**Hand-over after the site visit: driverless mould carrier**

The customer is a service company that moves lay-up moulds inside aircraft composites plants and builds its own handling equipment. Today two forklifts carry each mould, and moulds get damaged. They want a driverless floor vehicle with a lifting platform, plus the load frame that carries the mould and the four floor stands it waits on. Volume is 6 sets a year.

**Load.** 6,500 kg. The mould bears equally on four points. From the frame's centre (right, forward, in mm) they are (-680, 935), (-680, 1,955), (-360, 0) and (475, 0). They must be no higher than 950 mm above the floor at a station.

**Use**
- Travel forwards and sideways and turn on the spot, at 0.8 m/s or more laden.
- Raise or lower in 20 s.
- One 8 h shift per charge: 25 moves of 200 m, each with an empty return.
- Leave the frame within 1 mm of the same place every time. Guidance on these floors parks a vehicle within 5 mm.

**Site**
- Clean, dry, heated halls. A drop of oil can scrap a laminate.
- Guide magnets lie in the floor, readable from up to 50 mm.
- Dips reach 10 mm under one wheel.
- Doors are 2.6 m wide. Turning bays are 6 m across.
- The chargers on site are 48 V.
- People walk everywhere, so ISO 3691-4 applies.
- A vehicle that dies under a mould must be lowered and towed away within an hour.

**Making.** They run a steel fabrication shop with turning and milling. Nothing may need its own mould or die, and the steel store holds no rolled beams. The workshop crane lifts 4 t, and the vehicle must hang from it whole.

**Cost.** EUR 150,000 a set, parts and labour.

**Design reasoning**

## What the mould does to the vehicle

The four bearing points average 311 mm left of centre and 722 mm forward, so nothing is loaded evenly. Payload is 63.8 kN. I budget 3.7 t for vehicle, frame and stands, so about 10 t rolls.

- **Rolling:** 10,000 × 9.81 × 0.025 = 2.5 kN, plus acceleration.
- **Lifting:** (6,500 + about 1,200 for platform and frame) × 9.81 = 76 kN.
- **Heaviest corner, supports at 570 × 1,578 mm from centre:** 63.8/4 × (1 + 311/570 + 722/1,578) = 32 kN, plus 9 kN of own weight.

## Moving 10 t in any direction

| Running gear | At this load | Result |
|---|---|---|
| Four steered drive wheels carry everything | 41 kN on one corner; a 300 × 100 polyurethane wheel takes 20 kN | Twin wheels and four sets of motors; too dear |
| Four roller-rimmed omnidirectional wheels | The same 41 kN on narrow rollers, four drives | Hard on the floor, too dear |
| Two sprung steered drives, four casters | Casters carry most of the weight, drives push | Chosen |

The drives stand on the centreline, 3,000 mm apart, and steer ±120°.

**Traction.** A 9.5 Nm motor through a 47:1 hub gives 9.5 × 47 × 0.8 = 357 Nm. On a 150 mm radius, two wheels push 4.8 kN. 3,000 rpm gives 1.0 m/s.

**Grip.** Two springs of 114 N/mm, squeezed 45 mm, press each wheel down with 10.3 kN. With the drive's own weight that is about 11.5 kN, so 2.4 kN of push needs a friction of 0.21. Travel is ±15 mm. Each drive's carrier has two 45 mm posts that slide in guides on the chassis, set on a diagonal, clear of the casters.

**Steering.** Turning a standing wheel takes about 0.7 × 11.5 kN × 24 mm = 190 Nm. The gearmotor's 120 Nm through 22:110 teeth gives 600 Nm peak and 400 Nm rated. A sealed slewing ring carries the wheel.

**Casters.** The drives take 23 kN off the floor load, which leaves about 35 kN on the worst caster. I allow 44 kN for an uneven floor. The bought unit is rated 64 kN and swings in 262 mm, 8 mm clear of girder and bulkhead. All four are bolted under welded decks without a rocker, and the open ladder frame twists to follow the floor.

## Lifting level under a lopsided load

Under a stiff frame the heaviest jack sees 63.8/4 × (1 + 311/826 + 722/2,160) + 3 = 30 kN, the lightest about 8 kN. A frame that bends can bring the heaviest to about 35 kN.

| Lift | At this load | Result |
|---|---|---|
| Four hydraulic cylinders | Must share 30 against 8 kN; hoses over a floor that allows no oil | Out |
| Scissor table on the caster decks | 334 + about 400 closed + 140 frame + 120 supports = 994 mm | Over 950 mm |
| Four servo jacks, synchronised electronically | Four motors, drives and brakes | Too dear |
| One motor, shafts, four screw jacks | Level by gearing | Chosen |

Each jack is rated 50 kN. A 7 mm screw lead behind a 7:1 worm lifts 1 mm per shaft turn. 12.7 Nm × 5 × 2π/0.001 m × 0.21 gives about 84 kN, and I rate it 82 kN. Motor speed gives 10 mm/s, so the 150 mm stroke takes 15 s. Two 80 mm columns, diagonally placed, take braking forces off the screws.

## One millimetre from a vehicle that parks within five

Steering the whole vehicle to 1 mm would need better guidance than the floor offers, so the stands do the locating. One foot has a conical cup, the opposite one a V groove pointing at it, and two are flat. The cones have 0.4 mm of side play each way. On the platform, two cones enter a hole and a slot in the frame, but each floats 12 mm in a soft bush, and the frame slides on PTFE. The vehicle therefore can't hold the frame off its seat.

Fully raised, the feet clear the stands' cone tips by 39 mm. The bumper passes the stand bases with 48 mm each side.

## A frame from flats

With no rolled beams in the store, each I-beam is two 160 × 10 flanges on a 120 × 8 web, with a section modulus of 210 cm³. The left beam carries two mould pads and a share of the cross beam. At the holes for the inner pad, 32 kNm gives 170 MPa against 355 MPa. It carries the static load but is limber, with about 27 mm of sag on the stands. Fatigue at the cross beams' welds has still to be worked out.

## Pieces, materials, processes

Six sets pay for no tooling. The far end is the near end turned half round, so most end pieces need only one version.

| Family | Material | Process and what it asks |
|---|---|---|
| Girders, bulkheads, decks, ribs | S355, 10 to 20 mm | Laser, weld; threads in plate edges |
| Ledges, channels, platform beams, frame flats | S355 stock | Saw, drill; constant section |
| Skins, covers, end and corner skirts | S235, 3 to 5 mm | Laser, fold; inside radius equals thickness |
| Carriers, turntables | S355, 20 and 15 mm | Laser; seats milled, turntables after welding |
| Pinions; ring gears | 42CrMo4; C45 | Turn, hob |
| Posts, columns | 42CrMo4, chromed | Turn |
| Cones, cup and V feet | 42CrMo4 | Turn, mill |
| Lead drums; chain guides | PETG; acetal | Print; cut from sheet |

Bought: casters, hubs, wheels, motors, jacks, bevel boxes, couplings, slewing rings, batteries, scanners and controls.

## Power and leads

Laden travel takes about 2.5 kW / 0.7 / 48 V = 74 A, or 4.1 Ah per 200 m. The empty return adds about 1.3 Ah and the lift 0.8 Ah. Twenty-five moves plus 200 W of electronics come to about 190 Ah. One 160 Ah string fails, so there are two, 320 Ah in all. Gel blocs are heavy but cheap, and the crane limit allows them.

Seven leads per drive run through an energy chain lying on the carrier. There are no hydraulic hoses.

## Building and servicing it

1. Weld, machine and paint the chassis, platform and frame.
2. Fit casters and post guides from below. Lower in each bench-built drive, then add posts and springs.
3. Lower in the cross shaft line, then fit line shafts and jacks.
4. Fit electrics, batteries, skins and bumper, then the platform.
5. Anchor the stands, then set the frame on the platform.

A drive wheel comes off from below. Two aligned lids reach the control tray's fuses with the platform down. Each caster deck has an M20 thread for a hoist ring, reached with the platform hatches and side decks off.

## Check against the brief

| Target | Verdict |
|---|---|
| 6,500 kg on the given points | Static strength met by calculation: jack about 35 of 50 kN, caster 44 of 64 kN, frame 170 of 355 MPa. Lift 76 of 82 kN rests on an assumed 21 % efficiency; to be tested, and under 19 % it needs a stronger motor |
| Supports at most 950 mm high | Met, 822 mm |
| All directions; 0.8 m/s | Speed met, 1.0 m/s; swinging the laden casters round from a standstill to be calculated against the drives' 10.7 kN peak push, then tested |
| 20 s lift | Met, 15 s plus ramps |
| Shift on one charge | About 60 % of capacity; to be tested |
| 48 V chargers | Voltage met, four 12 V blocs in each string; the buyer must say if they have a gel curve |
| Within 1 mm | 0.4 mm of side play each way at cup and groove; to be tested |
| No oil | Sealed gearboxes, closed tubes under the jacks; to be tested. The open steering gears need grease, and a drip guard that isn't in the model yet |
| Magnets | Sensor bar 40 mm up, but 50 mm over a dip, with no reserve for pitching; it needs longer posts |
| 10 mm dips | Drives follow, with 15 mm of travel; casters open, see below. To be tested |
| 2.6 m doors, 6 m bays | Met, 2,294 mm over the foot plates; turning on the spot sweeps 5,451 mm |
| ISO 3691-4 | Four scanners, contact edges all round, four stop buttons; to be tested. Doors leave 153 mm each side, not the standard's 500 mm, so the buyer must agree to marked hazard zones |
| Dead vehicle in an hour | Buffer battery opens the brakes, 150 crank turns lower the lift; to be tested. Drive wheels left crosswise need a hand drive, not in the model yet |
| 4 t crane | Met on estimate: vehicle 3.0 t budgeted, nearer 3.4 t adding up the pieces |
| EUR 150,000 | Not costed, parts and labour must be priced before release; one lift motor, two drives, gel blocs and identical ends serve it |

Still open:
- The lightest caster keeps only 3 to 4 kN laden. Empty, one may hang free over a deep dip; stability on the rest must be calculated.
- Frame sag leaves 11 mm over the lowered platform cones. Thicker shims under the stands would add to it.
- The platform closes to 11 mm over the covers, so the lift runs only while the scanners see nobody near. That gap crushes fingers; the risk assessment must settle it.
- The energy chain has 3 mm under the cover at full bounce, less the cover's own sag, not yet worked out.

design.py (build123d, millimetres) builds the pieces and their assembly, and ends with product, the parts list, where each made piece names the folder of its shop programs. Its other words: bodies: what moves as one, the first standing still; joins: how the copies of a body hold; joints: a tree, each at 0 in the pose drawn; stops: copies that meet at the end of a range; couples: gears, screws, belts and cables; followers: pushed along until they touch; rolls: how it runs on the floor; springs: their two ends; cables: drawn only; order: each copy with the way it comes from, and how far; show: about six seconds of the product at work; along: threaded on before the wire is fixed; beside: lies by the product; slings: cloth or cord fast to two bodies; carries: the load of its use; yearly: how many are made in a year; spec: the ratings, loads, sizes and flows of such a product; drives: what moves each axis; tools: tool points with their payload. Part 1 of 5:

FILE: design.py
"""Guided vehicle for 6.5 t with a lifting platform, its load frame and the frame's four pedestals.

x runs across the vehicle, y along it, z up. The far end is the near end turned half round.
Pieces at an end are drawn in (x, depth), the depth counted inward from the end face.
"""

import math
from collections import defaultdict, namedtuple
from functools import cache

from build123d import *


# ---------------------------------------------------------------- chassis
HALF_W, HALF_L = 900, 2350
BELLY, SKIRT_TOP, SLOT_TOP, TOP = 75, 155, 200, 400  # the scanners look through the slot between skirt and body
SKIRT_LOW = 55  # the skirts reach below the contact edge and back its whole chamber
GIRDER_X, GIRDER_T = 840, 10
SIDE_W, CHANNEL_T, SKIRT_T = 50, 6, 5  # legs of the side channel and skirt; their walls, each as thick as its screws
BULK_T, CENTRE_Y, AXLE_Y, END_Y = 12, 528, 1140, 1848
BAY_D = HALF_L - END_Y - BULK_T
CROWN_X, CROWN_Z = 420, 412  # the bulkheads' raised middle carries the covers
NOTCH_X, NOTCH_Z = 165, 362  # cable notch in the crown
FLOOR_T = 15
FLOOR_Z = SLOT_TOP + FLOOR_T
SKIN_T, SHEET_T, FOLD_T, CORNER_T = 4, 3, 4, 8
ROOM_X, ROOM_T, BAY_X, BAY_T = 428, 12, 610, 10  # walls of the end compartment and of the corner bays
# Cable windows as (from, to, bottom, top): in those walls, in the end bulkheads and in the centre bulkheads
WALL_WAY, DUCT_WAY, BATTERY_WAY, WAY_R = (225, 318, 329, 388), (742, 830, 335, 387), (484, 540, 362, 390), 8
REAR_WAY = (695, 727, 344, 384)  # at the back of each scanner bay; it ends above the caster deck's seam
SLOT_D = 110  # depth of the scan slot across the end
CORNER, LEDGE_Z, CAP_T = 50, 250, 5  # the niche for the stop button
STOP_Z, STOP_SCREW_X, STOP_SCREW_DZ = 325, 834, 55
LAMP_X, LAMP_Z, LAMP_L, LAMP_H, LAMP_D, LAMP_PITCH = 698, 324, 104, 54, 22, 82
LAMP_SCREW_DX, LAMP_SCREW_Z = 39, 380
PANEL_X, PANEL_SCREW_Z = 446, (235, 372)
RECESS_Z, RECESS, RECESS_D, BUTTON_PITCH, BUTTON_HOLE = 300, 120, 55, (30, 36), 22.5  # IEC 60947-5-1 panel holes
SHELF_Z, SHELF_D, POCKET_W, DOME_D = 362, 110, 130, 48
SCANNER_X, SCANNER_D, SCANNER_R, SCANNER_Z = -700, 63, 62, (133, 142, 231, 290)
SCAN_CUT_W, SCAN_CUT_Z = 160, (128, 292)
SIDE_SCANNER, SIDE_SCANNER_Z, SIDE_SCREW_Z, SIDE_LEAD_Z = 80, (112, 162, 197), 126, 146  # one in the middle of each side slot
SIDE_SCANNER_X, SIDE_SILL_Z, SIDE_EAR = HALF_W - 2 - SIDE_SCANNER, 108, (62, 137)  # its back; it lies 2 inside the skirt and 34 behind the bumper's tip
SIDE_GAP, SKIRT_SEAM = SIDE_SCANNER / 2 + 4, 435  # half the gap for it in skirt and girder; the seams of end skirt and slot wall
JACKING_PAD, JACKING_AT = (120, 150, 25), (830, 485)  # 5 lower than the skirts
TOW_BLOCK, TOW_T = 80, 25  # behind the side of each corner bay
TOW_AT = (BAY_D - TOW_BLOCK / 2, FLOOR_Z + TOW_BLOCK / 2)
SERVICE_LID, SERVICE_LAP, SERVICE_Y = (780, 330), 25, -262  # over the control tray, in the centre cover and in the platform
HAND_SLOT = (120, 35)  # two people lift a cover by these
SIGN, SIGN_AT, RATING, RATING_AT = 148, (-152, 305), (120, 140), (-4, 300)
COVER_X, COVER_LIP, COVER_SEAM, COVER_SCREW_X = 430, 15, 840, 330
DECK_SCREW_X, DECK_SCREW_Y = (470, 875), (260, 780, 1300, 1780)
STRIP_Z, STRIP_SCREW_Z = (85, 107), 95
STRIP_END_X, STRIP_CORNER_D, STRIP_SIDE_PITCH = (172, 516, 860), (100, 400), 400
STRIP_SIDE_Y = [(SIDE_GAP + END_Y) / 2 + k * STRIP_SIDE_PITCH for k in range(-2, 3)]
EDGE_LEAD_Z = 70  # a side contact edge's lead passes through the skirt
LID_D = 140  # front edge of the lid round each lift guide

# ---------------------------------------------------------------- running gear, all
# All four casters stand on welded decks. The ladder frame twists 1 mm for about 0.3 kN, so they follow the floor, and both pairs resist roll.
# With the mould on its pads the far left caster carries at most 44 kN of its 64, the lightest 4 kN, and each drive wheel 11.5 kN.
DRIVE_Y, CASTER_X, CASTER_Y = 1500, 570, 1578  # a caster swings in a radius of 262, and clears girder and end bulkhead by 8
WHEEL_D, WHEEL_W, RIM_D, RIM_BORE, DRUM_D, RIM_PCD = 300, 100, 250, 220, 170, 194
AXLE_Z, DRUM_END = WHEEL_D / 2, -35  # the wheel leaves the drum after 85, and has 90 to the steering gearmotor
LEG_X, LEG_T, LEG_W, PILOT_D, MOTOR_PCD = 58, 20, 224, 95, 176
MOTOR_END, BRAKE_END, ENCODER_END, BRAKE_PCD, ENCODER_PCD = 228, 266, 296, 112, 72
TABLE_Z, TABLE_T, TABLE_WAY, LEG_WAY = 305, 15, (54, 76, 23), 56  # turntable; its cable window: from, to, half width; the notch under it in the leg
FACING, TABLE_SEAT_D, CARRIER_SEAT_D, NOSE_X = 1, 226, 340, -135  # the seats of slewing ring and gearmotor are milled 1 deep; welding folds them by 0.5 at most
RING_Z, STEER_Z = TABLE_Z + TABLE_T - FACING, TABLE_Z + FACING
RING_BORE, RING_RACE, RING_D, RING_H, RING_PCD = 170, 220, 270, 34, (194, 246, 294)
DOWEL_D, DOWEL_L = 8, 24
CARRIER_Z, CARRIER_T, CARRIER_SINK, CARRIER_CHAMFER = RING_Z + RING_H - FACING, 20, 9, 1
# The drive's leads run in an energy chain that lies on the carrier. It winds on a drum, and its bend rolls 34 degrees each way along a guide.
LEAD_DRUM_D, LEAD_DRUM_WALL, LEAD_DRUM_FLOOR, LEAD_DRUM_GAP, BOSS_D = 166, 3, 6, (38, 110), 44
CHAIN_W, CHAIN_H, CHAIN_WALL, CHAIN_R, LUG_T = 44, 22, 3, 82, 4  # the tightest lead bends to 7.5 diameters; at full bounce 3 are left under the cover
CHAIN_INNER = (LEAD_DRUM_D + CHAIN_W) / 2
CHAIN_OUTER = CHAIN_INNER + 2 * CHAIN_R
CHAIN_BEND, CHAIN_END = 220, 260  # degrees round the steering axis: the bend with the wheel straight, and the fixed end
LANE, RISER_X, CURL_X, EXIT_R = 9.5, (62, 70), 33, 45  # pitch of the leads; where the thick and the thin ones rise; where they curl out to the chain; their turn behind it
CURL_R = (CHAIN_INNER ** 2 - CURL_X ** 2) / (2 * CHAIN_INNER)
CHAIN_START = math.degrees(math.atan2(CURL_R, CURL_X))
CHAIN_GUIDE_W, CHAIN_GUIDE_H, CHAIN_GUIDE_ARC = 16, 12, (176, 258)
CLAMP_X, CLAMP_H = 32, 12
MODULE, RING_TEETH, PINION_TEETH, GEAR_W, BACKLASH = 3, 110, 22, 25, 0.15
PINION_X = -MODULE * (RING_TEETH + PINION_TEETH) / 2
PINION_HUB, PINION_SINK = 48, 34
PINION_Z, STEER_PILOT, STEER_PCD = (313, 326, 341, 350), 80, 130  # hub, teeth, counterbore, top
STEER_D, STEER_FLANGE = 115, 12
STEER_RANGE, LUG_R, STEER_STOP_ANGLE, STEER_SWITCH_ANGLE = 120, 253, 51, 55.5  # the lug trips a switch at 122 degrees and meets a stop at 125
POST_R, POST_ANGLE = 360, 45  # the posts stand on a diagonal, out of the casters' way
BOUNCE, POST_D, POST_FLANGE, POST_FLANGE_T, POST_PCD = 15, 45, 96, 12, 74
CASTER_H, DECK_T, HOIST_AT = 314, 20, (650, 200)
DECK_X, RIB_Z = ROOM_X + ROOM_T, (280, TOP - 2)  # a deck spans from its rib, which lies in line with the compartment wall, to the girder
GUIDE_SHELF_T, GUIDE_SHELF_R, GUIDE_SHELF_X = 25, 288, 150  # its free edge lies outside the turntable's sweep
GUIDE_SHELF_Z = CARRIER_Z - BOUNCE - GUIDE_SHELF_T
GUIDE_D, GUIDE_BORE, GUIDE_FLANGE_D, GUIDE_FLANGE, GUIDE_PCD = 62, 48, 136, 14, 116
BUSH_D, BUSH_L, WIPER_D, WIPER_H = 50, 40, 55, 7  # ISO 3547 bush for a shaft of 45
SPRING_WIRE, SPRING_D, SPRING_COILS, SPRING_L, SPRING_FREE = 15, 96, 8.5, 220, 265  # 114 N/mm: 5.1 kN, and 3.4 kN over a dip of 15
SEAT_T, SEAT_PILOT, SEAT_SINK = 12, 8, 4
SPRING_Z = GUIDE_SHELF_Z - GUIDE_FLANGE - SPRING_L
SEAT_Z, POST_Z, GUIDE_Z = SPRING_Z - SEAT_T, SPRING_Z + SEAT_PILOT - SEAT_SINK, SPRING_Z + SEAT_PILOT + BOUNCE
CASTER_D, CASTER_W, CASTER_GAP, CASTER_CROWN, CASTER_TRAIL = 250, 80, 6, 4, 70  # four narrow crowned treads and a long trail let them swing under load
FORK_T, FORK_GAP = 12, 2  # a leg of the fork stands between the two wheels of each side
FORK_X = CASTER_GAP / 2 + CASTER_W + FORK_GAP
CASTER_WHEEL_X = ((CASTER_GAP + CASTER_W) / 2, FORK_X + FORK_T + FORK_GAP + CASTER_W / 2)
CASTER_PLATE, CASTER_PLATE_T, CASTER_HOLES = (160, 200), 20, (120, 160)
BAY_HALF = (END_Y - AXLE_Y - BULK_T) / 2

# ---------------------------------------------------------------- lift
STROKE, JACK_X, JACK_D = 150, 826, 190
LIFT_TOP = 6
FINAL_LIMIT = 3  # past each end of the stroke the limit switch's cams trip, and the lift stands 2 later
OVERRUN = FINAL_LIMIT + 7  # there the collars in the jacks meet
LIFT_RANGE = (LIFT_TOP - STROKE - OVERRUN, LIFT_TOP + OVERRUN)
SCREW_D, JACK_TUBE_D, JACK_TUBE_Z, JACK_TUBE_THREAD = 40, 60, 55, 9
JACK_H, JACK_HALF, JACK_HOLES, WORM_OFFSET, LEAD, WORM_RATIO = 116, 62, (72, 90), 50, 7, 7
SHAFT_X, SHAFT_Z = JACK_X - WORM_OFFSET, FLOOR_Z + JACK_H / 2
SHAFT_D, STUB, SPIDER, COUPLING_L = 25, 40, 10, 80
KEY_W, KEY_H, KEY_L, KEY_SUNK, KEY_AT, HUB_KEYWAY = 8, 7, 28, 4, 18, 15.8  # DIN 6885 for a shaft of 25
TUBE_D, TUBE_WALL, STUB_L, STUB_COLLAR, STUB_SPIGOT = 40, 3, 50, 10, 25
BOX_HALF, BOX_HOLES, BED_W, BED_T, BELL_Y, MOTOR_HOLES = JACK_H / 2, 80, 200, 8, 120, 128
LINE_SPAN = (BOX_HALF + STUB + SPIDER, HALF_L - JACK_D - JACK_HALF - STUB - SPIDER)
CROSS_SPAN = (LINE_SPAN[0], SHAFT_X - LINE_SPAN[0])
BELLOWS_D, BELLOWS_WAIST, FOLD, FOLDS, BELLOWS_Z = 88, 52, 34, 5, 355
CLIP_W, CLIP_T, CLIP_SCREW = 12, 1, 10  # hose clip on a bellows' upper cuff: its band and worm screw
VENT_D, TUBE_VENT_Z = 3, 140  # vents of a jack: two in the bellows' lowest fold, one in the protection tube above its grease
HEAD_T, HEAD_HOLES, PAD_T = 12, 84, 15
COLUMN_X, COLUMN_D, SLEEVE_D, SLEEVE_Z = 525, 395, 120, 370
COLUMN_DIA, COLUMN_TOP, COLUMN_PCD, COLUMN_SPIGOT = 80, 448, 56, 25
SLEEVE_BORE, SLEEVE_SEAT, SLEEVE_BUSH_L, SLEEVE_PCD = 84, 90, 30, 102  # a short bush lets the platform flex
LIMIT_CASE, LIMIT_FLANGE, LIMIT_SCREW = (64, 78), 8, (15, 43)  # geared limit switch: across and long; its screws, from the worm's axis
WORM_SOCKET, CRANK_HOLE = (14, 16), 32  # hexagon in each worm's free end; the way to it at the far end

# ---------------------------------------------------------------- platform, raised
PLATFORM_Z, BEAM_W, BEAM_H, BEAM_T, BEAM_R = 570, 100, 70, 5, 8
PLATFORM_TOP, REST_T, THICK_T = PLATFORM_Z + BEAM_H, 5, 20
CROSS_Y, CROSS_H = (480, 1600), 50  # shallow, so that the empty platform may sag 7 and still clear the covers
PLATE_X, PLATE_SCREW_X, PLATE_SCREW_DY = 890, (-400, 0, 400), 25
PLATE_Z = PLATFORM_TOP - THICK_T - 14  # guide plates and cone pads lie low, so that screw heads clear the load
CONE_X, CONE_Y, CONE_D = 535, 1720, 60
CONE_H, CONE_TAPER, CONE_TIP = 28, 15, 30  # lowered, the tip passes 38 under the frame, which sags 27 at full load
# At set-down the pedestals locate the frame. It slides on PTFE, and each cone floats 12 in its bush: 5 for parking and 7 for the frame's bending.
CONE_FLOAT, CONE_BUSH_D, CONE_SLEEVE, CONE_WASHER_T = 12, 74, (30, THICK_T + 0.5), 8
CONE_WASHER_D = CONE_BUSH_D + 2 * CONE_FLOAT + 2
REST_PAD, REST_PITCH, GLIDE_PAD = (140, 70), 100, (140, 40, 1)  # the laden frame also sags onto glide pads over the cross beams

# ---------------------------------------------------------------- load frame and pedestals
FRAME_Z = PLATFORM_TOP + REST_T
FLANGE_W, FLANGE_T, WEB_H, WEB_T = 160, 10, 120, 8
FRAME_TOP = FRAME_Z + WEB_H + 2 * FLANGE_T
FRAME_X, FRAME_BAY, LONG_X, STIFF_X = 1130, 1200, 680, 1100
FRAME_Y = 2 * FRAME_BAY
POST_SQUARE, STAND_X = 100, 1070
FOOT_Z, FOOT_H, FOOT_D, FOOT_PLATE_T, FOOT_PCD = 303, 65, 150, 12, 128
FOOT_PILOT, FOOT_PILOT_H = 50, 8  # it takes the side force of the cones
DIAGONAL = math.degrees(math.atan2(STAND_X, FRAME_Y))  # the V groove points at the cup
FIXTURE, FIXTURE_T, FIXTURE_HOLES = (165, 160), 12, (110, 130)
PAD, PAD_H, PAD_PITCH = (130, 100), (50, 58), 70
LEFT_PADS, CROSS_PADS, RIGHT_LATCHES, CROSS_LATCH = (935, 1955), (-360, 475), (-1450, 0, 815), -125
MOULD_PADS = [(-LONG_X, y) for y in LEFT_PADS] + [(x, 0) for x in CROSS_PADS]
MOULD_AT = [sum(values) / len(MOULD_PADS) for values in zip(*MOULD_PADS)]
LATCH, HOOK_D, HOOK_X, HOOK_H, HOOK_L, HOOK_R = (60, 40, 45), 12, -16, 88, 50, 20
RING_X, BRACKET_W, BRACKET_Z = 985, 160, 735
CODE_PLATE = (140, 160, 5)
TAB_H, TAB_BOLTS = 34, [(y, 752) for y in (-50, 50)]
SHIM_T, BASE_D, STAND_T, STAND_TUBE, STAND_Z, ANCHOR_PCD, CAP_PCD = 4, 180, 15, (88.9, 5), 205, 144, 120
CAP_SPIGOT = 25  # it centres a cap, which three screws hold, so a worn one can be changed
STAND_CONE_D, STAND_CONE_H, STAND_CONE_ANGLE = 66, 50, 30
SET_DOWN = FOOT_Z - STAND_Z - STAND_T

# ---------------------------------------------------------------- electrics, all
BLOC, BLOC_Y = (274, 518, 238), (CENTRE_Y + BULK_T + AXLE_Y) / 2
BLOC_GAP, FOAM_T = 6, 8  # foam fills the gaps and lies under the strap; it takes up the blocs' +-2
BLOC_PITCH = BLOC[0] + BLOC_GAP
PACK_HALF, PACK_H = 2 * BLOC_PITCH + BLOC_GAP / 2, BLOC[2] + BLOC_GAP
LEDGE, LEDGE_T, LEDGE_HOLE, TRAY_SCREW_X, TRAY_L = 60, 6, 45, 590, 1240
TRAY_Z, TRAY_T = BELLY + LEDGE_T, 4
STRAP_SCREW_X = PACK_HALF + 32
CONTROL_Y, CONTROL_W, BUFFER_H = (-CENTRE_Y, -130), 372, 20
CONTROL_MID, CONTROL_Z = sum(CONTROL_Y) / 2, TRAY_Z + BUFFER_H
DUCT_X, DUCT_Z, DUCT_T, DUCT_Y, DUCT_SCREW_Y, DUCT_SCREW_Z = (735, GIRDER_X), (335, 395), 2, (560, 1830), (740, 1650), 380
MOUNT_X, MOUNT_D, MOUNT_SCREWS = 410, (155, 470), (396, 170, 455)
BOARD, BOARD_T, BOARD_HOLES, BOARD_AT, STANDOFF_H = (110, 70), 1.6, (100, 60), (200, 240), 12
GROMMET_AT, GROMMET_HOLE = (-318, 345), 30
FEED_Y, OUTLET_X, TERMINAL_IN, TERMINAL_Z = (9, -13), (-22, 2, 26), 6, 4  # the board's terminal blocks: left edge, back edge
BAR_D, BAR_Z, BAR_POST_X = 146, (40, 70), 200
READER_AT, READER_L = (-525, 400), 44
EYE_D = READER_AT[1] - READER_L / 2  # the depth at which reader and load sensor look up
SWITCH_L, SWITCH_HEAD, SWITCH_GAP = 34, 6, 2
BRACKET_FOOT, BRACKET_HOLES, BRACKET_HOLE_Z = 32, 44, 50

SUNK_HEAD, SUNK_DEEP = 11.2, 0.5  # ISO 10642 M5; it lies so far under a sliding face
PRESS, PLAY = 0.09, 0.05  # on the diameter: bushes in their seats; spigots and running shafts
SLEEVE_PLAY = 0.4  # bore of the lift guide's bush; pressing it in closes it by about 0.08
CLEAR = {3: 3.4, 4: 4.5, 5: 5.5, 6: 6.6, 8: 9, 10: 11, 12: 13.5, 16: 17.5}  # ISO 273
PITCH = {3: 0.5, 4: 0.7, 5: 0.8, 6: 1, 8: 1.25, 10: 1.5, 12: 1.75, 16: 2, 20: 2.5, 24: 3}
UP, DOWN, RIGHT, LEFT, BACK, FRONT = (0, 0, 1), (0, 0, -1), (1, 0, 0), (-1, 0, 0), (0, 1, 0), (0, -1, 0)
CUT = Mode.SUBTRACT

# Cased electric units: length, width and height of the case, rows and columns of terminals, grams, finish, rating
Unit = namedtuple("Unit", "size ports grams finish rating")
UNITS = {
    "Power drive": Unit((200, 150, 70), (2, 5), 2800, "dark grey paint", "servo drive 48 V, 100 A rated, 250 A peak, 24 V logic supply, safe torque off, CANopen"),
    "Steering drive": Unit((135, 100, 55), (2, 3), 1100, "dark grey paint", "servo drive 48 V, 30 A rated, 60 A peak, 24 V logic supply, safe torque off, CANopen"),
    "Fieldbus module": Unit((288, 80, 45), (2, 12), 900, "#d8b400 plastic", "safe I/O station 24 V 6 W: 17 ports of two 2 A channels, 4 switched Ethernet ports, 3 CANopen ports"),
    "Safety controller": Unit((160, 110, 90), (2, 5), 800, "#d8b400 plastic", "safety controller 24 V 10 W, dual channel, PL e, with Ethernet switch and CANopen port"),
    "Navigation computer": Unit((200, 130, 60), (1, 4), 2200, "aluminium", "fanless navigation computer 24 V 40 W"),
    "Gyro": Unit((60, 50, 35), (1, 1), 200, "black plastic", "yaw rate gyro 24 V 2 W, CANopen"),
    "Converter": Unit((180, 110, 50), (2, 4), 1200, "aluminium", "DC converter 48 V to 24 V 500 W, fused outputs"),
    "Precharge unit": Unit((100, 50, 45), (1, 3), 350, "aluminium", "precharge unit 48 V: force-guided relay, coil 24 V, and resistor 10 ohm 100 W"),
    "Contactor": Unit((120, 60, 110), (1, 5), 1600, "black plastic", "DC contactor 48 V 250 A, coil 24 V 13 W, mirror contact"),
    "Main fuse": Unit((120, 50, 45), (1, 4), 450, "black plastic", "fuse 200 A 80 V in a covered holder"),
    "Charge fuse": Unit((60, 30, 35), (1, 2), 110, "black plastic", "fuse 80 A 80 V in a covered holder"),
    "Steering fuse": Unit((60, 30, 35), (1, 2), 110, "black plastic", "fuse 40 A 80 V in a covered holder"),
    "Converter fuse": Unit((60, 30, 35), (1, 2), 110, "black plastic", "fuse 20 A 80 V in a covered holder"),
    "Release battery": Unit((80, 150, 95), (2, 3), 3300, "dark grey paint", "buffer battery module 24 V 3.4 Ah with charger and fused terminals"),
    "Release relay": Unit((80, 30, 35), (1, 3), 110, "dark grey plastic", "relay module, coil 24 V, two changeover contacts 6 A, force-guided"),
    "Bus bar": Unit((210, 50, 40), (1, 7), 900, "black plastic", "covered copper bus bar 80 V 300 A, 7 studs"),
    "Fuse bar": Unit((210, 50, 40), (1, 7), 1000, "black plastic", "covered distribution bar 80 V 300 A, with three outlets fused at 125 A"),
}
UNIT_FOOT, PORT_H = 4, 10
END_UNITS = {
    "traction": ("Power drive", 240, 390), "steering": ("Steering drive", -200, 405), "steering fuse": ("Steering fuse", 0, 410), "fieldbus": ("Fieldbus module", -210, 260),
    "release": ("Release relay", 315, 185),
}
TRAY_UNITS = {
    "fuse": ("Main fuse", 440, 110), "first contactor": ("Contactor", 450, 10), "second contactor": ("Contactor", 450, -100),
    "plus": ("Fuse bar", 240, -110), "minus": ("Bus bar", 240, -30), "lift": ("Power drive", 190, 90),
    "charge fuse": ("Charge fuse", 440, 158), "converter fuse": ("Converter fuse", -60, 5),
    "converter": ("Converter", -60, -100), "gyro": ("Gyro", -60, 80), "precharge": ("Precharge unit", -60, 140),
    "safety": ("Safety controller", -330, -100), "computer": ("Navigation computer", -330, 80),
    "release battery": ("Release battery", -516, -20), "lift release": ("Release relay", -190, -15),
}


# ================================================================ features
Bore = namedtuple("Bore", "at along d depth tap blind pitch ream", defaults=(False, False, None, False))


def both(values):
    """The values and their negatives."""
    return sorted(s * v for v in values for s in (-1, 1))


def corners(w, h, x=0, y=0):
    """Four points, w by h apart, round (x, y)."""
    return [(x + i * w / 2, y + j * h / 2) for i in (-1, 1) for j in (-1, 1)]


def polar(r, angle, x=0, y=0):
    return x + r * math.cos(math.radians(angle)), y + r * math.sin(math.radians(angle))


def circle(pcd, count, start=None, x=0, y=0):
    """Points on a pitch circle; the first lies half a pitch from the x axis."""
    start = 180 / count if start is None else start
    return [polar(pcd / 2, start + 360 * k / count, x, y) for k in range(count)]


def level(points, z):
    return [(x, y, z) for x, y in points]


def span(x0, x1, y0, y1, r=0, mode=Mode.ADD):
    """Sketch: a rectangle by its edges."""
    with Locations(((x0 + x1) / 2, (y0 + y1) / 2)):
        if r:
            RectangleRounded(abs(x1 - x0), abs(y1 - y0), r, mode=mode)
        else:
            Rectangle(abs(x1 - x0), abs(y1 - y0), mode=mode)


def window(way, side=1):
    """Sketch: a cable window."""
    span(side * way[0], side * way[1], *way[2:], WAY_R, CUT)


def outline(points, r=0, mode=Mode.ADD):
    """Sketch: a polygon, its corners rounded."""
    face = Face(Wire.make_polygon([(x, y, 0) for x, y in points]))
    face = face if face.normal_at().Z > 0 else Face(Wire.make_polygon([(x, y, 0) for x, y in points[::-1]]))
    add(face.fillet_2d(r, face.vertices()) if r else face, mode=mode)


def band(r, width, a0, a1, centre=(0, 0), mode=Mode.ADD):
    """Sketch: a strip along an arc, anticlockwise from a0 to a1."""
    inner, outer = ([polar(r + s * width / 2, a, *centre) for a in (a0, (a0 + a1) / 2, a1)] for s in (-1, 1))
    edges = [Edge.make_three_point_arc(*outer), Edge.make_line(outer[2], inner[2]), Edge.make_three_point_arc(*inner[::-1]), Edge.make_line(inner[0], outer[0])]
    add(Face(Wire(edges)), mode=mode)


def mirrored(half):
    """A whole outline from its right half."""
    return half + [(-x, y) for x, y in reversed(half)]


def holes(points, d):
    """Sketch: round holes."""
    with Locations(*points):
        Circle(d / 2, mode=CUT)


def hand_slots(points, rotation=0):
    """Sketch: slots for the fingers."""
    with Locations(*points):
        SlotOverall(*HAND_SLOT, rotation=rotation, mode=CUT)


def block(x0, x1, y0, y1, z0, z1, mode=Mode.ADD):
    with Locations(((x0 + x1) / 2, (y0 + y1) / 2, (z0 + z1) / 2)):
        Box(abs(x1 - x0), abs(y1 - y0), abs(z1 - z0), mode=mode)


def rod(d, a, b, at=(0, 0), axis="Z", mode=Mode.ADD):
    """A cylinder from a to b along an axis; at: the other two coordinates."""
    mid = (a + b) / 2
    place, turn = {"Z": ((*at, mid), (0, 0, 0)), "Y": ((at[0], mid, at[1]), (90, 0, 0)), "X": ((mid, *at), (0, 90, 0))}[axis]
    with Locations(place):
        Cylinder(d / 2, abs(b - a), rotation=turn, mode=mode)


def turned(points, mode=Mode.ADD):
    """Revolves an outline of (radius, z) about z."""
    with BuildSketch(Plane.XZ) as section:
        outline(points)
    revolve(section.sketch, Axis.Z, mode=mode)


def lead_in(part, size, *rims):
    """Chamfers the round edges about z that are given as (diameter, z)."""
    round_edges = part.edges().filter_by(GeomType.CIRCLE)
    chamfer([e for e in round_edges for d, z in rims if abs(2 * e.radius - d) < 0.01 and abs(e.arc_center.Z - z) < 0.01], size)


def seat(at, d, t):
    """A bored seat through a plate, with a lead-in on top."""
    rod(d, 0, t, at, mode=CUT)
    with Locations((*at, t - 0.5)):
        Cone(d / 2, d / 2 + 1, 1, mode=CUT)


def tapped(points, size, t, pitch=None):
    """Tapped holes through a plate of thickness t that lies on z = 0."""
    return [Bore((x, y, t), DOWN, size, t, tap=True, pitch=pitch) for x, y in points]


def blind(at, along, size, depth):
    return Bore(at, along, size, depth, tap=True, blind=True)


def drill(bores):
    """Drills and taps. A blind thread is drilled three pitches deeper and ends in the drill's point."""
    tools = []
    for b in bores:
        plane = Plane(b.at, z_dir=b.along)
        tools.append(Solid.make_cylinder(b.d / 2, b.depth, plane))
        if b.blind:
            core, deep = (round(b.d - PITCH[b.d], 1) / 2, b.depth + 3 * PITCH[b.d]) if b.tap else (b.d / 2, b.depth)
            tools += [Solid.make_cylinder(core, deep, plane), Solid.make_cone(core, 0, 0.6 * core, plane.offset(deep))]
    add(tools, mode=CUT)


def fold(a, b, t, legs, r=None):
    """Folds a flange from the edge a to b of a sheet that lies on z = 0, to the right of that edge.
    legs: (angle, straight length) for each bend, a positive angle upward."""
    r = r or t
    run = Vector(*b) - Vector(*a)
    out = run.cross(Vector(UP)).normalized()
    point, heading = Vector(*a, t / 2), 0
    ahead = lambda h: out * math.cos(math.radians(h)) + Vector(UP) * math.sin(math.radians(h))
    sides = {-1: [], 1: []}
    for angle, length in legs:
        arm = math.copysign(r + t / 2, angle)
        centre = point + ahead(heading + 90) * arm
        for s, edges in sides.items():
            arc = [centre - ahead(heading + 90 + angle * f) * (arm - s * t / 2) for f in (0, 0.5, 1)]
            edges += [Edge.make_three_point_arc(*arc), Edge.make_line(arc[2], arc[2] + ahead(heading + angle) * length)]
        heading += angle
        point = centre - ahead(heading + 90) * arm + ahead(heading) * length
    ends = [Edge.make_line(sides[-1][k] @ u, sides[1][k] @ u) for k, u in ((0, 0), (-1, 1))]
    add(Solid.extrude(Face(Wire(sides[-1] + sides[1] + ends)), run))


def bar(section, length, mitre=None):
    """A sawn length along z from 0. section: as the saw takes it. mitre: the x at which both mitres give that length."""
    w, h, wall = section.get("w"), section.get("h"), section.get("wall")
    with BuildSketch() as shape:
        if section["type"] in ("round", "tube"):
            Circle(section["d"] / 2)
            if wall:
                Circle(section["d"] / 2 - wall, mode=CUT)
        elif section["type"] == "rect":
            Rectangle(w, h)
        elif section["type"] == "box":
            RectangleRounded(w, h, section["r"])
            RectangleRounded(w - 2 * wall, h - 2 * wall, section["r"] - wall, mode=CUT)
        elif section["type"] == "angle":
            outline([(0, 0), (w, 0), (w, wall), (wall, wall), (wall, h), (0, h)])
        elif section["type"] == "channel":
            outline(mirrored([(w / 2, 0), (w / 2, h), (w / 2 - wall, h), (w / 2 - wall, wall)]))
        else:
            outline(section["outline"])
            for hollow in section.get("holes", []):
                outline(hollow, mode=CUT)
    if mitre is None:
        extrude(shape.sketch, amount=length)
        return
    extrude(shape.sketch.moved(Pos(0, 0, -BEAM_W)), amount=length + 2 * BEAM_W)
    split(bisect_by=Plane((mitre, 0, 0), z_dir=(1, 0, 1)))
    split(bisect_by=Plane((mitre, 0, length), z_dir=(1, 0, -1)))


def gear(count):
    """The outline of an involute spur gear, one tooth on the x axis."""
    pitch = MODULE * count / 2
    base, tip, root = pitch * math.cos(math.radians(20)), pitch + MODULE, pitch - 1.25 * MODULE
    involute = lambda r: math.tan(math.acos(base / r)) - math.acos(base / r)
    half = lambda r: math.degrees((math.pi * MODULE / 2 - BACKLASH) / (2 * pitch) + involute(pitch) - involute(max(r, base)))
    low = max(base, root + 0.3 * MODULE)
    foot = half(low) + math.degrees((0.27 + 2.4 / count) * MODULE / root)
    edges = []
    for k in range(count):
        at = lambda r, a: Vector(*polar(r, 360 * k / count + a))
        for s in (-1, 1):
            edges.append(Edge.make_three_point_arc(*(at(r, s * half(r)) for r in (low, pitch, tip))))
            edges.append(Edge.make_three_point_arc(at(low, s * half(low)), at(root + 0.12 * MODULE, s * (0.65 * half(low) + 0.35 * foot)), at(root, s * foot)))
        edges.append(Edge.make_line(at(tip, -half(tip)), at(tip, half(tip))))
        edges.append(Edge.make_line(at(root, foot), at(root, 360 / count - foot)))
    face = Face(Wire(edges))
    return face if face.normal_at().Z > 0 else -face


def key_on(centre, axis):
    """The parallel key that comes on top of a bought shaft; centre: (x, y, z) on the shaft's axis."""
    with BuildSketch(Plane.XY.offset(centre[2] + SHAFT_D / 2 - KEY_SUNK)) as shape:
        with Locations(centre[:2]):
            SlotOverall(KEY_L, KEY_W, rotation=90 if axis == "Y" else 0)
    extrude(shape.sketch, amount=KEY_H)


def female(points, size, z0, z1):
    """The tapped holes of a bought unit, along z."""
    return [{"male": False, "d": size, "pitch": PITCH[size], "from": [x, y, z0], "to": [x, y, z1]} for x, y in points]


def sink(threads):
    """Cuts a bought unit's tapped holes."""
    for t in threads:
        way = Vector(t["to"]) - Vector(t["from"])
        add(Solid.make_cylinder(t["d"] / 2, way.length, Plane(Vector(t["from"]), z_dir=way)), mode=CUT)


# ================================================================ chassis weldment
SIDE_SCANNER_SCREWS = [(y, SIDE_SCREW_Z) for y in both([BRACKET_HOLES / 2])]
SIDE_EAR_SCREWS = [(y, SIDE_EAR[1]) for y in both(SIDE_EAR[:1])]
GIRDER_BORES = [*tapped([(y, DUCT_SCREW_Z) for y in both(DUCT_SCREW_Y)], 5, GIRDER_T), *tapped(SIDE_EAR_SCREWS, 6, GIRDER_T)]


@cache
def make_side_girder():
    with BuildPart() as p:
        with BuildSketch():
            span(-END_Y, END_Y, BELLY, TOP)
            window((-SIDE_GAP, SIDE_GAP, SIDE_SILL_Z, SLOT_TOP))  # for the side scanner
        extrude(amount=GIRDER_T)
        drill(GIRDER_BORES)
    return p.part


SIDE_CHANNEL = {"type": "channel", "w": TOP - SLOT_TOP, "h": SIDE_W, "wall": CHANNEL_T}
SIDE_CHANNEL_TAPS = [Bore((SIDE_CHANNEL["w"] / 2, HALF_W - DECK_SCREW_X[1], END_Y + y), LEFT, 6, CHANNEL_T, tap=True) for y in both(DECK_SCREW_Y)]


@cache
def make_side_channel():
    with BuildPart() as p:
        bar(SIDE_CHANNEL, 2 * END_Y)
        drill(SIDE_CHANNEL_TAPS)
    return p.part


SIDE_SKIRT = {"type": "angle", "w": SIDE_W, "h": SKIRT_TOP - SKIRT_LOW, "wall": SKIRT_T}
SIDE_SKIRT_L = END_Y - SIDE_GAP
SIDE_SKIRT_TAPS = [Bore((0, SKIRT_TOP - STRIP_SCREW_Z, END_Y - y), RIGHT, 5, SKIRT_T, tap=True) for y in STRIP_SIDE_Y]


@cache
def make_side_skirt():
    with BuildPart() as p:
        bar(SIDE_SKIRT, SIDE_SKIRT_L)
        drill(SIDE_SKIRT_TAPS)
    return p.part


@cache
def make_scanner_sill():
    """It joins the side skirts under the side scanner, and backs the contact edge there."""
    with BuildPart() as p:
        with BuildSketch():
            span(-SIDE_GAP, SIDE_GAP, SKIRT_LOW, SIDE_SILL_Z)
        extrude(amount=SKIRT_T)
    return p.part


BULKHEAD_TAPS = [blind((x, z, BULK_T / 2), FRONT, 6, 16) for xs, z in ((DECK_SCREW_X[0], TOP), (COVER_SCREW_X, CROWN_Z)) for x in (-xs, xs)]
CROWN = [(CROWN_X, TOP), (CROWN_X, CROWN_Z), (NOTCH_X, CROWN_Z), (NOTCH_X, NOTCH_Z)]
INNER_BULKHEAD = [(GIRDER_X, BELLY), (GIRDER_X, TOP), *CROWN]
SHAFT_HOLES = [(-SHAFT_X, SHAFT_Z), (SHAFT_X, SHAFT_Z)]


def inner_bulkhead():
    """Sketch: the duct's notch ends level with the caster deck, in a round corner."""
    outline(mirrored(INNER_BULKHEAD))
    holes(SHAFT_HOLES, TUBE_D + 12)
    for s in (-1, 1):
        span(s * (DUCT_X[0] - 15), s * HALF_W, CASTER_H + DECK_T, TOP + 50, 15, CUT)


@cache
def make_centre_bulkhead():
    with BuildPart() as p:
        with BuildSketch():
            inner_bulkhead()
            for x in (-450, 0, 450):  # lightening windows
                span(x - 180, x + 180, 170, 310, 40, CUT)
            for s in (-1, 1):  # ways for the battery leads
                window(BATTERY_WAY, s)
        extrude(amount=BULK_T)
        drill(BULKHEAD_TAPS)
    return p.part


@cache
def make_axle_bulkhead():
    with BuildPart() as p:
        with BuildSketch():
            inner_bulkhead()
            for s in (-1, 1):  # lightening windows
                span(s * 40, s * 340, 130, 230, 40, CUT)
        extrude(amount=BULK_T)
        drill(BULKHEAD_TAPS)
    return p.part


@cache
def make_end_bulkhead():
    slot_x = GIRDER_X + GIRDER_T
    with BuildPart() as p:
        with BuildSketch():
            outline(mirrored([(HALF_W, BELLY), (HALF_W, SKIRT_TOP), (slot_x, SKIRT_TOP), (slot_x, SLOT_TOP), (HALF_W, SLOT_TOP), (HALF_W, TOP), *CROWN]))
            holes(SHAFT_HOLES, TUBE_D + 12)
            for s in (-1, 1):  # cable windows
                window(DUCT_WAY, s)
            window(REAR_WAY, -1)
        extrude(amount=BULK_T)
        drill(BULKHEAD_TAPS)
    return p.part


LEDGE_SECTION = {"type": "angle", "w": LEDGE, "h": LEDGE, "wall": LEDGE_T}
LEDGE_TAPS = [Bore((LEDGE_HOLE, LEDGE_T, GIRDER_X + x), FRONT, 6, LEDGE_T, tap=True) for x in both([TRAY_SCREW_X])]


@cache
def make_ledge():
    with BuildPart() as p:
        bar(LEDGE_SECTION, 2 * GIRDER_X)
        drill(LEDGE_TAPS)
    return p.part


BED_SECTION = {"type": "channel", "w": BED_W, "h": 60, "wall": BED_T}
BOX_SCREWS = [point for x in (-SHAFT_X, 0, SHAFT_X) for point in corners(BOX_HOLES, BOX_HOLES, x)]
BED_HOLES = [Bore((y, 0, GIRDER_X + x), BACK, CLEAR[10], BED_T) for x, y in BOX_SCREWS]


@cache
def make_lift_bed():
    with BuildPart() as p:
        bar(BED_SECTION, 2 * GIRDER_X)
        drill(BED_HOLES)
    return p.part


SCAN_CUT = [(SCANNER_X + x, d) for x, d in mirrored([(SCAN_CUT_W / 2, -1), (SCAN_CUT_W / 2, 95), (55, SCANNER_D + SCANNER_R + 3)])]
JACKS = [(-JACK_X, JACK_D), (JACK_X, JACK_D)]
JACK_SCREWS = [point for at in JACKS for point in corners(*JACK_HOLES, *at)]
COLUMN_SCREWS = circle(COLUMN_PCD, 6, x=COLUMN_X, y=COLUMN_D)
MOUNT_POINTS = [(x, d) for x in both([MOUNT_SCREWS[0]]) for d in MOUNT_SCREWS[1:]]
BAR_POINTS = [(x, BAR_D) for x in both([BAR_POST_X])]
BRACKETS = [(SCANNER_X, SCANNER_D + SCANNER_R), READER_AT]
PANEL_FOOT = [(x, RECESS_D + BRACKET_FOOT) for x in both([48])]
FLOOR_BORES = [
    *tapped(MOUNT_POINTS + [(x - COLUMN_X, d) for x, d in PANEL_FOOT], 6, FLOOR_T),
    *tapped([(x + dx, d + BRACKET_FOOT) for x, d in BRACKETS for dx in both([BRACKET_HOLES / 2])], 6, FLOOR_T),
    *(Bore((*at, FLOOR_T), DOWN, CLEAR[size], FLOOR_T) for points, size in ((COLUMN_SCREWS, 10), (BAR_POINTS, 8), (JACK_SCREWS, 12)) for at in points),
    Bore((COLUMN_X, COLUMN_D, FLOOR_T), DOWN, COLUMN_SPIGOT, FLOOR_T, ream=True),
]


@cache
def make_end_floor():
    with BuildPart() as p:
        with BuildSketch():
            span(CORNER_T - HALF_W, HALF_W - CORNER_T, SKIN_T, BAY_D)
            outline(SCAN_CUT, mode=CUT)
            span(-375, 375, 170, 464, 12, CUT)
            holes(JACKS, JACK_TUBE_D + 4)
        extrude(amount=FLOOR_T)
        drill(FLOOR_BORES)
    return p.part


ROOM_WALL_TAPS = [blind((SKIN_T, z, ROOM_T / 2), RIGHT, 6, 16) for z in PANEL_SCREW_Z]


@cache
def make_compartment_wall():
    with BuildPart() as p:
        with BuildSketch():
            span(SKIN_T, BAY_D, FLOOR_Z, TOP)
            window(WALL_WAY)
        extrude(amount=ROOM_T)
        drill(ROOM_WALL_TAPS)
    return p.part


@cache
def make_bay_wall():
    with BuildPart() as p:
        with BuildSketch():
            span(SKIN_T, BAY_D, FLOOR_Z, TOP)
            window(WALL_WAY)
        extrude(amount=BAY_T)
    return p.part


@cache
def make_corner_side():
    with BuildPart() as p:
        with BuildSketch():
            outline([(SKIN_T, SLOT_TOP), (BAY_D, SLOT_TOP), (BAY_D, TOP), (CORNER, TOP), (CORNER, LEDGE_Z), (SKIN_T, LEDGE_Z)])
            holes([TOW_AT], 22)
        extrude(amount=CORNER_T)
    return p.part


TOW_TAP = tapped([(0, 0)], 20, TOW_T)


@cache
def make_tow_block():
    """A swivel ring is screwed into it from outside, so a tow rope pulls clear of bumper and jacks."""
    with BuildPart() as p:
        with BuildSketch() as shape:
            Rectangle(TOW_BLOCK, TOW_BLOCK)
            chamfer(shape.vertices(), 10)
        extrude(amount=TOW_T)
        drill(TOW_TAP)
    return p.part


@cache
def make_corner_cap():
    """Floor and roof of the stop button's niche; the origin is the vehicle's corner."""
    with BuildPart() as p:
        with BuildSketch():
            outline([(-CORNER, 0), (0, 0), (0, CORNER), (-CORNER_T, CORNER), (-CORNER, CORNER_T)])
        extrude(amount=CAP_T)
    return p.part


STOP_BEND_X = HALF_W - CORNER - CORNER_T + SKIN_T  # where the niche's slanted wall meets the skin
STOP_FACE = (CORNER - SKIN_T) * math.sqrt(2)
STOP_AT = polar(STOP_FACE / 2 + 2, 45, STOP_BEND_X, SKIN_T)
STOP_PLATE_BORES = [
    *(Bore((STOP_SCREW_X, y, SHEET_T), DOWN, CLEAR[5], SHEET_T) for y in both([STOP_SCREW_DZ])),
    Bore((STOP_AT[0], 0, SKIN_T + SHEET_T - STOP_AT[1]), (-math.sqrt(0.5), 0, -math.sqrt(0.5)), BUTTON_HOLE, SHEET_T),
]


@cache
def make_stop_plate():
    tangent, half = 2 * SHEET_T * math.tan(math.radians(22.5)), (TOP - LEDGE_Z) / 2
    with BuildPart() as p:
        with BuildSketch():
            span(STOP_SCREW_X - 14, STOP_BEND_X - tangent, -half, half)
        extrude(amount=SHEET_T)
        fold((STOP_BEND_X - tangent, -half), (STOP_BEND_X - tangent, half), SHEET_T, [(-45, STOP_FACE - tangent)])
        drill(STOP_PLATE_BORES)
    return p.part


LAMP_BRACKET_HOLES = [
    *(Bore((x, LAMP_Z, SHEET_T), DOWN, CLEAR[4], SHEET_T) for x in both([LAMP_PITCH / 2])),
    *(Bore((x, LAMP_SCREW_Z, LAMP_D - SKIN_T + SHEET_T), DOWN, CLEAR[5], SHEET_T) for x in both([LAMP_SCREW_DX])),
]


@cache
def make_lamp_bracket():
    half, knee = LAMP_X - BAY_X - BAY_T, LAMP_Z + LAMP_H / 2 + 2
    with BuildPart() as p:
        with BuildSketch():
            span(-half, half, LAMP_Z - LAMP_H / 2, knee)
            holes([(0, LAMP_Z)], 14)
        extrude(amount=SHEET_T)
        fold((half, knee), (-half, knee), SHEET_T, [(90, LAMP_D - SKIN_T - 3 * SHEET_T), (-90, TOP - 5 - knee - 3 * SHEET_T)])
        drill(LAMP_BRACKET_HOLES)
    return p.part


BAY_W = BAY_X - ROOM_X - ROOM_T


@cache
def make_antenna_shelf():
    with BuildPart() as p:
        with BuildSketch():
            span(-BAY_W / 2, BAY_W / 2, SKIN_T, SHELF_D - 2 * FOLD_T)
            holes([(0, DOME_D)], CLEAR[16])
        extrude(amount=FOLD_T)
        fold((BAY_W / 2, SHELF_D - 2 * FOLD_T), (-BAY_W / 2, SHELF_D - 2 * FOLD_T), FOLD_T, [(90, TOP - SHELF_Z - FOLD_T)])
        with BuildSketch(Plane.XZ.offset(-SHELF_D)):  # the back wall's cropped corners
            for s in (-1, 1):
                outline([(s * BAY_W / 2, 18), (s * BAY_W / 2, 43), (s * 35, 43)])
        extrude(amount=FOLD_T, mode=CUT)
    return p.part


@cache
def make_guide_lid():
    with BuildPart() as p:
        with BuildSketch():
            span(-BAY_W / 2, BAY_W / 2, LID_D, BAY_D)
            holes([(0, COLUMN_D)], SLEEVE_D + 10)
        extrude(amount=CAP_T)
    return p.part


@cache
def make_slot_wall():
    """The back of the scan slot; it ties the skirt to the floor."""
    with BuildPart() as p:
        with BuildSketch():
            Rectangle(2 * SKIRT_SEAM - 1, SLOT_TOP - SKIRT_TOP)
        extrude(amount=FOLD_T)
    return p.part


@cache
def make_slot_corner():
    """The slot's back runs on from the seam and round to the end bulkhead."""
    x, half = BAY_X - 2 * FOLD_T, (SLOT_TOP - SKIRT_TOP) / 2
    with BuildPart() as p:
        with BuildSketch():
            span(SKIRT_SEAM + 0.5, x, -half, half)
        extrude(amount=FOLD_T)
        fold((x, -half), (x, half), FOLD_T, [(-90, BAY_D - SLOT_D - 2 * FOLD_T)])
    return p.part


SKIRT_Z, SKIRT_D, SKIRT_LEGS = SKIRT_TOP - SKIRT_T, SLOT_D + 20, [(-90, SKIRT_TOP - SKIRT_LOW - 2 * SKIRT_T)]


def skirt_taps(places):
    """All skirts are drilled and tapped after welding, through the bumper strips as templates."""
    return [Bore((x, 0, STRIP_SCREW_Z - SKIRT_Z), BACK, 5, SKIRT_T, tap=True) for x in places]


END_SKIRT_TAPS = skirt_taps(both(STRIP_END_X[:1]))
CORNER_SKIRT_TAPS = {
    s: [*skirt_taps(s * x for x in STRIP_END_X[1:]), *(Bore((s * HALF_W, d, STRIP_SCREW_Z - SKIRT_Z), (-s, 0, 0), 5, SKIRT_T, tap=True) for d in STRIP_CORNER_D)]
    for s in (-1, 1)
}
CORNER_SKIRT_TAPS[1].append(Bore((HALF_W, GROMMET_AT[1], EDGE_LEAD_Z - SKIRT_Z), LEFT, 10, SKIRT_T))


@cache
def make_end_skirt():
    x, d = SKIRT_SEAM - 0.5, 2 * SKIRT_T
    with BuildPart() as p:
        with BuildSketch():
            span(-x, x, d, SKIRT_D)
        extrude(amount=SKIRT_T)
        fold((-x, d), (x, d), SKIRT_T, SKIRT_LEGS)
        drill(END_SKIRT_TAPS)
    return p.part


def corner_skirt(s):
    """What both corner skirts share."""
    seam, x, d = s * (SKIRT_SEAM + 0.5), s * (HALF_W - 2 * SKIRT_T), 2 * SKIRT_T
    with BuildSketch() as top:
        span(seam, x, d, BAY_D)
        span(0, s * (BAY_X - 20), SKIRT_D, BAY_D + 20, 10, CUT)
        holes([(s * JACK_X, JACK_D)], JACK_TUBE_D + 4)
        holes(corners(*JACK_HOLES, s * JACK_X, JACK_D), 22)  # ways for the driver
    extrude(top.sketch, amount=SKIRT_T)
    for edge in ([(seam, d), (x, d)], [(x, d), (x, BAY_D)]):
        fold(*edge[::s], SKIRT_T, SKIRT_LEGS)
    drill(CORNER_SKIRT_TAPS[s])


@cache
def make_scanner_corner_skirt():
    with BuildPart() as p:
        corner_skirt(-1)
        with BuildSketch(Plane.XY.offset(SCAN_CUT_Z[0] - SKIRT_Z)):
            outline(SCAN_CUT)
        extrude(amount=SKIRT_TOP - SCAN_CUT_Z[0], mode=CUT)
    return p.part


@cache
def make_antenna_corner_skirt():
    with BuildPart() as p:
        corner_skirt(1)
    return p.part


@cache
def make_jacking_pad():
    """A toe jack or a trestle stands under it, clear of the bumper."""
    with BuildPart() as p:
        with BuildSketch():
            RectangleRounded(*JACKING_PAD[:2], 15)
        extrude(amount=JACKING_PAD[2])
    return p.part


# ================================================================ skins, covers and bumper
def skin_screws(s):
    """The four small screws of the corner plate on side s."""
    return [(s * STOP_SCREW_X, STOP_Z + dz) for dz in both([STOP_SCREW_DZ])] + [(s * LAMP_X + dx, LAMP_SCREW_Z) for dx in both([LAMP_SCREW_DX])]


PANEL_SCREWS = [(x, z) for x in both([ROOM_X + ROOM_T / 2]) for z in PANEL_SCREW_Z]


def corner_plate(s):
    """Sketch: what both corner plates share."""
    span(s * (ROOM_X - 6), s * HALF_W, SLOT_TOP, TOP)
    span(s * (HALF_W - CORNER - 0.5), s * HALF_W, LEDGE_Z - 0.5, TOP, mode=CUT)
    with Locations((s * LAMP_X, LAMP_Z)):
        SlotOverall(LAMP_L + 1, LAMP_H + 1, mode=CUT)
    holes(skin_screws(s), CLEAR[5])
    holes([at for at in PANEL_SCREWS if at[0] * s > 0], CLEAR[6])

@cache
def make_scanner_corner_plate():
    with BuildPart() as p:
        with BuildSketch():
            corner_plate(-1)
            span(SCANNER_X - SCAN_CUT_W / 2, SCANNER_X + SCAN_CUT_W / 2, SLOT_TOP, SCAN_CUT_Z[1], mode=CUT)
            with Locations((-COLUMN_X, RECESS_Z)):
                RectangleRounded(RECESS - 8, RECESS - 4, 2, mode=CUT)
        extrude(amount=SKIN_T)
    return p.part


def antenna_plate():
    """Sketch: the corner plate with the antenna's pocket."""
    corner_plate(1)
    span(COLUMN_X - POCKET_W / 2, COLUMN_X + POCKET_W / 2, SHELF_Z, TOP + 10, 5, CUT)


@cache
def make_antenna_corner_plate():
    with BuildPart() as p:
        with BuildSketch():
            antenna_plate()
        extrude(amount=SKIN_T)
    return p.part


@cache
def make_crank_corner_plate():
    """At the far end a long hexagon bit reaches a jack's worm through it; a crank or a cordless drill winds the lift."""
    with BuildPart() as p:
        with BuildSketch():
            antenna_plate()
            holes([(SHAFT_X, SHAFT_Z)], CRANK_HOLE)
        extrude(amount=SKIN_T)
    return p.part


@cache
def make_crank_plug():
    with BuildPart() as p:
        turned([(0, -3), (CRANK_HOLE / 2 - 0.5, -3), (CRANK_HOLE / 2 + 1, 0), (0, 0)])
        rod(CRANK_HOLE, 0, SKIN_T)
        rod(CRANK_HOLE + 6, SKIN_T, SKIN_T + 2)
        rod(CRANK_HOLE - 6, -3, SKIN_T, mode=CUT)
    return p.part


@cache
def make_centre_panel():
    with BuildPart() as p:
        with BuildSketch():
            span(-PANEL_X, PANEL_X, SLOT_TOP, TOP - 1, 2)
            holes(PANEL_SCREWS, CLEAR[6])
        extrude(amount=SHEET_T)
    return p.part


@cache
def make_warning_sign():
    with BuildPart() as p:
        with BuildSketch():
            Circle(SIGN / 2)
        extrude(amount=1)
    return p.part


@cache
def make_rating_plate():
    with BuildPart() as p:
        with BuildSketch():
            RectangleRounded(*RATING, 5)
        extrude(amount=1)
    return p.part


BULKHEAD_MIDS = [y + BULK_T / 2 for y in (CENTRE_Y, AXLE_Y, END_Y)]
DECK_SCREWS = [(DECK_SCREW_X[0], y) for y in both(BULKHEAD_MIDS)] + [(DECK_SCREW_X[1], y) for y in both(DECK_SCREW_Y)]
END_COVER_SCREWS = [(x, HALF_L - y) for x in both([COVER_SCREW_X]) for y in BULKHEAD_MIDS[1:]]
CENTRE_COVER_SCREWS = corners(2 * COVER_SCREW_X, 2 * BULKHEAD_MIDS[0])


@cache
def make_side_deck():
    with BuildPart() as p:
        with BuildSketch():
            span(COVER_X + 1, HALF_W, BAY_D - HALF_L - 4, HALF_L - BAY_D + 4, 2)
            holes(DECK_SCREWS, CLEAR[6])
        extrude(amount=SHEET_T)
    return p.part


def cover(y0, y1, screws, grips):
    """A cover with a lip down each side; returns the half width of its flat."""
    x = COVER_X - 2 * SHEET_T
    with BuildSketch() as top:
        span(-x, x, y0, y1)
        holes(screws, CLEAR[6])
        hand_slots(grips)
    extrude(top.sketch, amount=SHEET_T)
    for a, b in (((x, y0), (x, y1)), ((-x, y1), (-x, y0))):
        fold(a, b, SHEET_T, [(-90, COVER_LIP - 2 * SHEET_T)])
    return x


@cache
def make_end_cover():
    with BuildPart() as p:
        x = cover(SHEET_T, HALF_L - COVER_SEAM, END_COVER_SCREWS, [(x, HALF_L - COVER_SEAM - 100) for x in both([COVER_X / 2])])
        fold((-x, SHEET_T), (x, SHEET_T), SHEET_T, [(-90, COVER_LIP - 2 * SHEET_T)])
    return p.part


SERVICE_SCREWS = corners(*(size - SERVICE_LAP for size in SERVICE_LID))
SERVICE_TAPS = tapped([(x, SERVICE_Y + y) for x, y in SERVICE_SCREWS], 5, SHEET_T)


def service_opening():
    """Cuts the opening for a service lid into a sheet that lies on z = 0."""
    with BuildSketch() as opening:
        with Locations((0, SERVICE_Y)):
            RectangleRounded(*(size - 2 * SERVICE_LAP for size in SERVICE_LID), 20)
    extrude(opening.sketch, amount=SHEET_T, mode=CUT)
    drill(SERVICE_TAPS)


@cache
def make_centre_cover():
    with BuildPart() as p:
        cover(2 - COVER_SEAM, COVER_SEAM - 2, CENTRE_COVER_SCREWS, [(0, y) for y in both([COVER_SEAM - 100])])
        service_opening()
    return p.part


@cache
def make_service_lid():
    """With both lids off, fuses and contactors are reached between the platform's beams, even when it is down."""
    with BuildPart() as p:
        with BuildSketch():
            RectangleRounded(*SERVICE_LID, 10)
            holes(SERVICE_SCREWS, CLEAR[6])
        extrude(amount=SHEET_T)
    return p.part


# Bumper sections: x stands out from the skirt, y is the height above the floor.
STRIP = {"type": "polygon", "outline": [(3, STRIP_Z[0]), (6, STRIP_Z[0]), (6, STRIP_Z[1]), (0, STRIP_Z[1]), (0, STRIP_Z[1] - 3), (3, STRIP_Z[1] - 3)]}
EDGE = {"type": "polygon",
        "outline": [(0, 58), (24, 58), (30, 62), (32, 68), (29, 74), (10, STRIP_Z[0]), (3, STRIP_Z[0]), (3, STRIP_Z[1] - 3), (0, STRIP_Z[1] - 3)],
        "holes": [[(4, 62), (23, 62), (27, 65), (26, 71), (9, 81), (4, 81)]]}
END_STRIP_Z = [HALF_W + x for x in both(STRIP_END_X)]
SIDE_STRIP_Z = [HALF_L + y for y in both([*STRIP_SIDE_Y, *(HALF_L - d for d in STRIP_CORNER_D)])]


def strip_holes(places, x):
    return [Bore((x, STRIP_SCREW_Z, z), LEFT, CLEAR[5], 3) for z in places]


@cache
def make_end_strip():
    with BuildPart() as p:
        bar(STRIP, 2 * HALF_W, mitre=0)
        drill(strip_holes(END_STRIP_Z, 6))
    return p.part


@cache
def make_side_strip():
    with BuildPart() as p:
        bar(STRIP, 2 * HALF_L, mitre=0)
        drill(strip_holes(SIDE_STRIP_Z, 6))
    return p.part


@cache
def make_end_contact_edge():
    with BuildPart() as p:
        bar(EDGE, 2 * HALF_W, mitre=0)
        drill(strip_holes(END_STRIP_Z, 3))
    return p.part


@cache
def make_side_contact_edge():
    with BuildPart() as p:
        bar(EDGE, 2 * HALF_L, mitre=0)
        drill(strip_holes(SIDE_STRIP_Z, 3))
    return p.part


# ================================================================ caster decks and casters
CASTER_SCREWS = corners(*CASTER_HOLES, CASTER_X, DRIVE_Y - CASTER_Y)
POSTS = dict(zip((1, -1), circle(2 * POST_R, 2, POST_ANGLE)))
GUIDE_SCREWS = circle(GUIDE_PCD, 4, 0)
DECK_TAPS = tapped([HOIST_AT], 20, DECK_T)
GUIDE_SHELF_TAPS = tapped(circle(GUIDE_PCD, 4, 0, *POSTS[1]), 10, GUIDE_SHELF_T)


@cache
def make_fixed_deck():
    """It carries one caster, and is welded all round: to the girder, both bulkheads and its rib. Under 44 kN it gives 0.8, and its seams bear less than 100 MPa.
    Its M20 takes a hoist ring for the crane. The origin lies on the steering axis."""
    with BuildPart() as p:
        with BuildSketch():
            span(DECK_X, GIRDER_X, -BAY_HALF, BAY_HALF)
            holes(CASTER_SCREWS, 19)
        extrude(amount=DECK_T)
        drill(DECK_TAPS)
    return p.part


@cache
def make_deck_rib():
    with BuildPart() as p:
        with BuildSketch():
            span(-BAY_HALF, BAY_HALF, *RIB_Z)
        extrude(amount=ROOM_T)
    return p.part


@cache
def make_guide_shelf():
    """It carries a suspension guide in the corner between rib and bulkhead. The origin lies on the steering axis."""
    reach = GUIDE_SHELF_R * math.sqrt(2)
    with BuildPart() as p:
        with BuildSketch():
            outline([(ROOM_X, reach - ROOM_X), (ROOM_X, BAY_HALF), (reach - BAY_HALF, BAY_HALF)])
            span(0, GUIDE_SHELF_X, 0, BAY_HALF, mode=CUT)
            span(0, ROOM_X, -BAY_HALF, 40, mode=CUT)
            holes([POSTS[1]], GUIDE_D + 3)
        extrude(amount=GUIDE_SHELF_T)
        drill(GUIDE_SHELF_TAPS)
    return p.part


@cache
def make_caster_plate():
    with BuildPart() as p:
        with BuildSketch(Plane.XY.offset(CASTER_H - CASTER_PLATE_T)):
            RectangleRounded(*CASTER_PLATE, 12)
            holes(corners(*CASTER_HOLES), CLEAR[16])
        extrude(amount=CASTER_PLATE_T)
        rod(150, 278, CASTER_H - CASTER_PLATE_T)
        rod(120.1, 278, 300, mode=CUT)
    return p.part
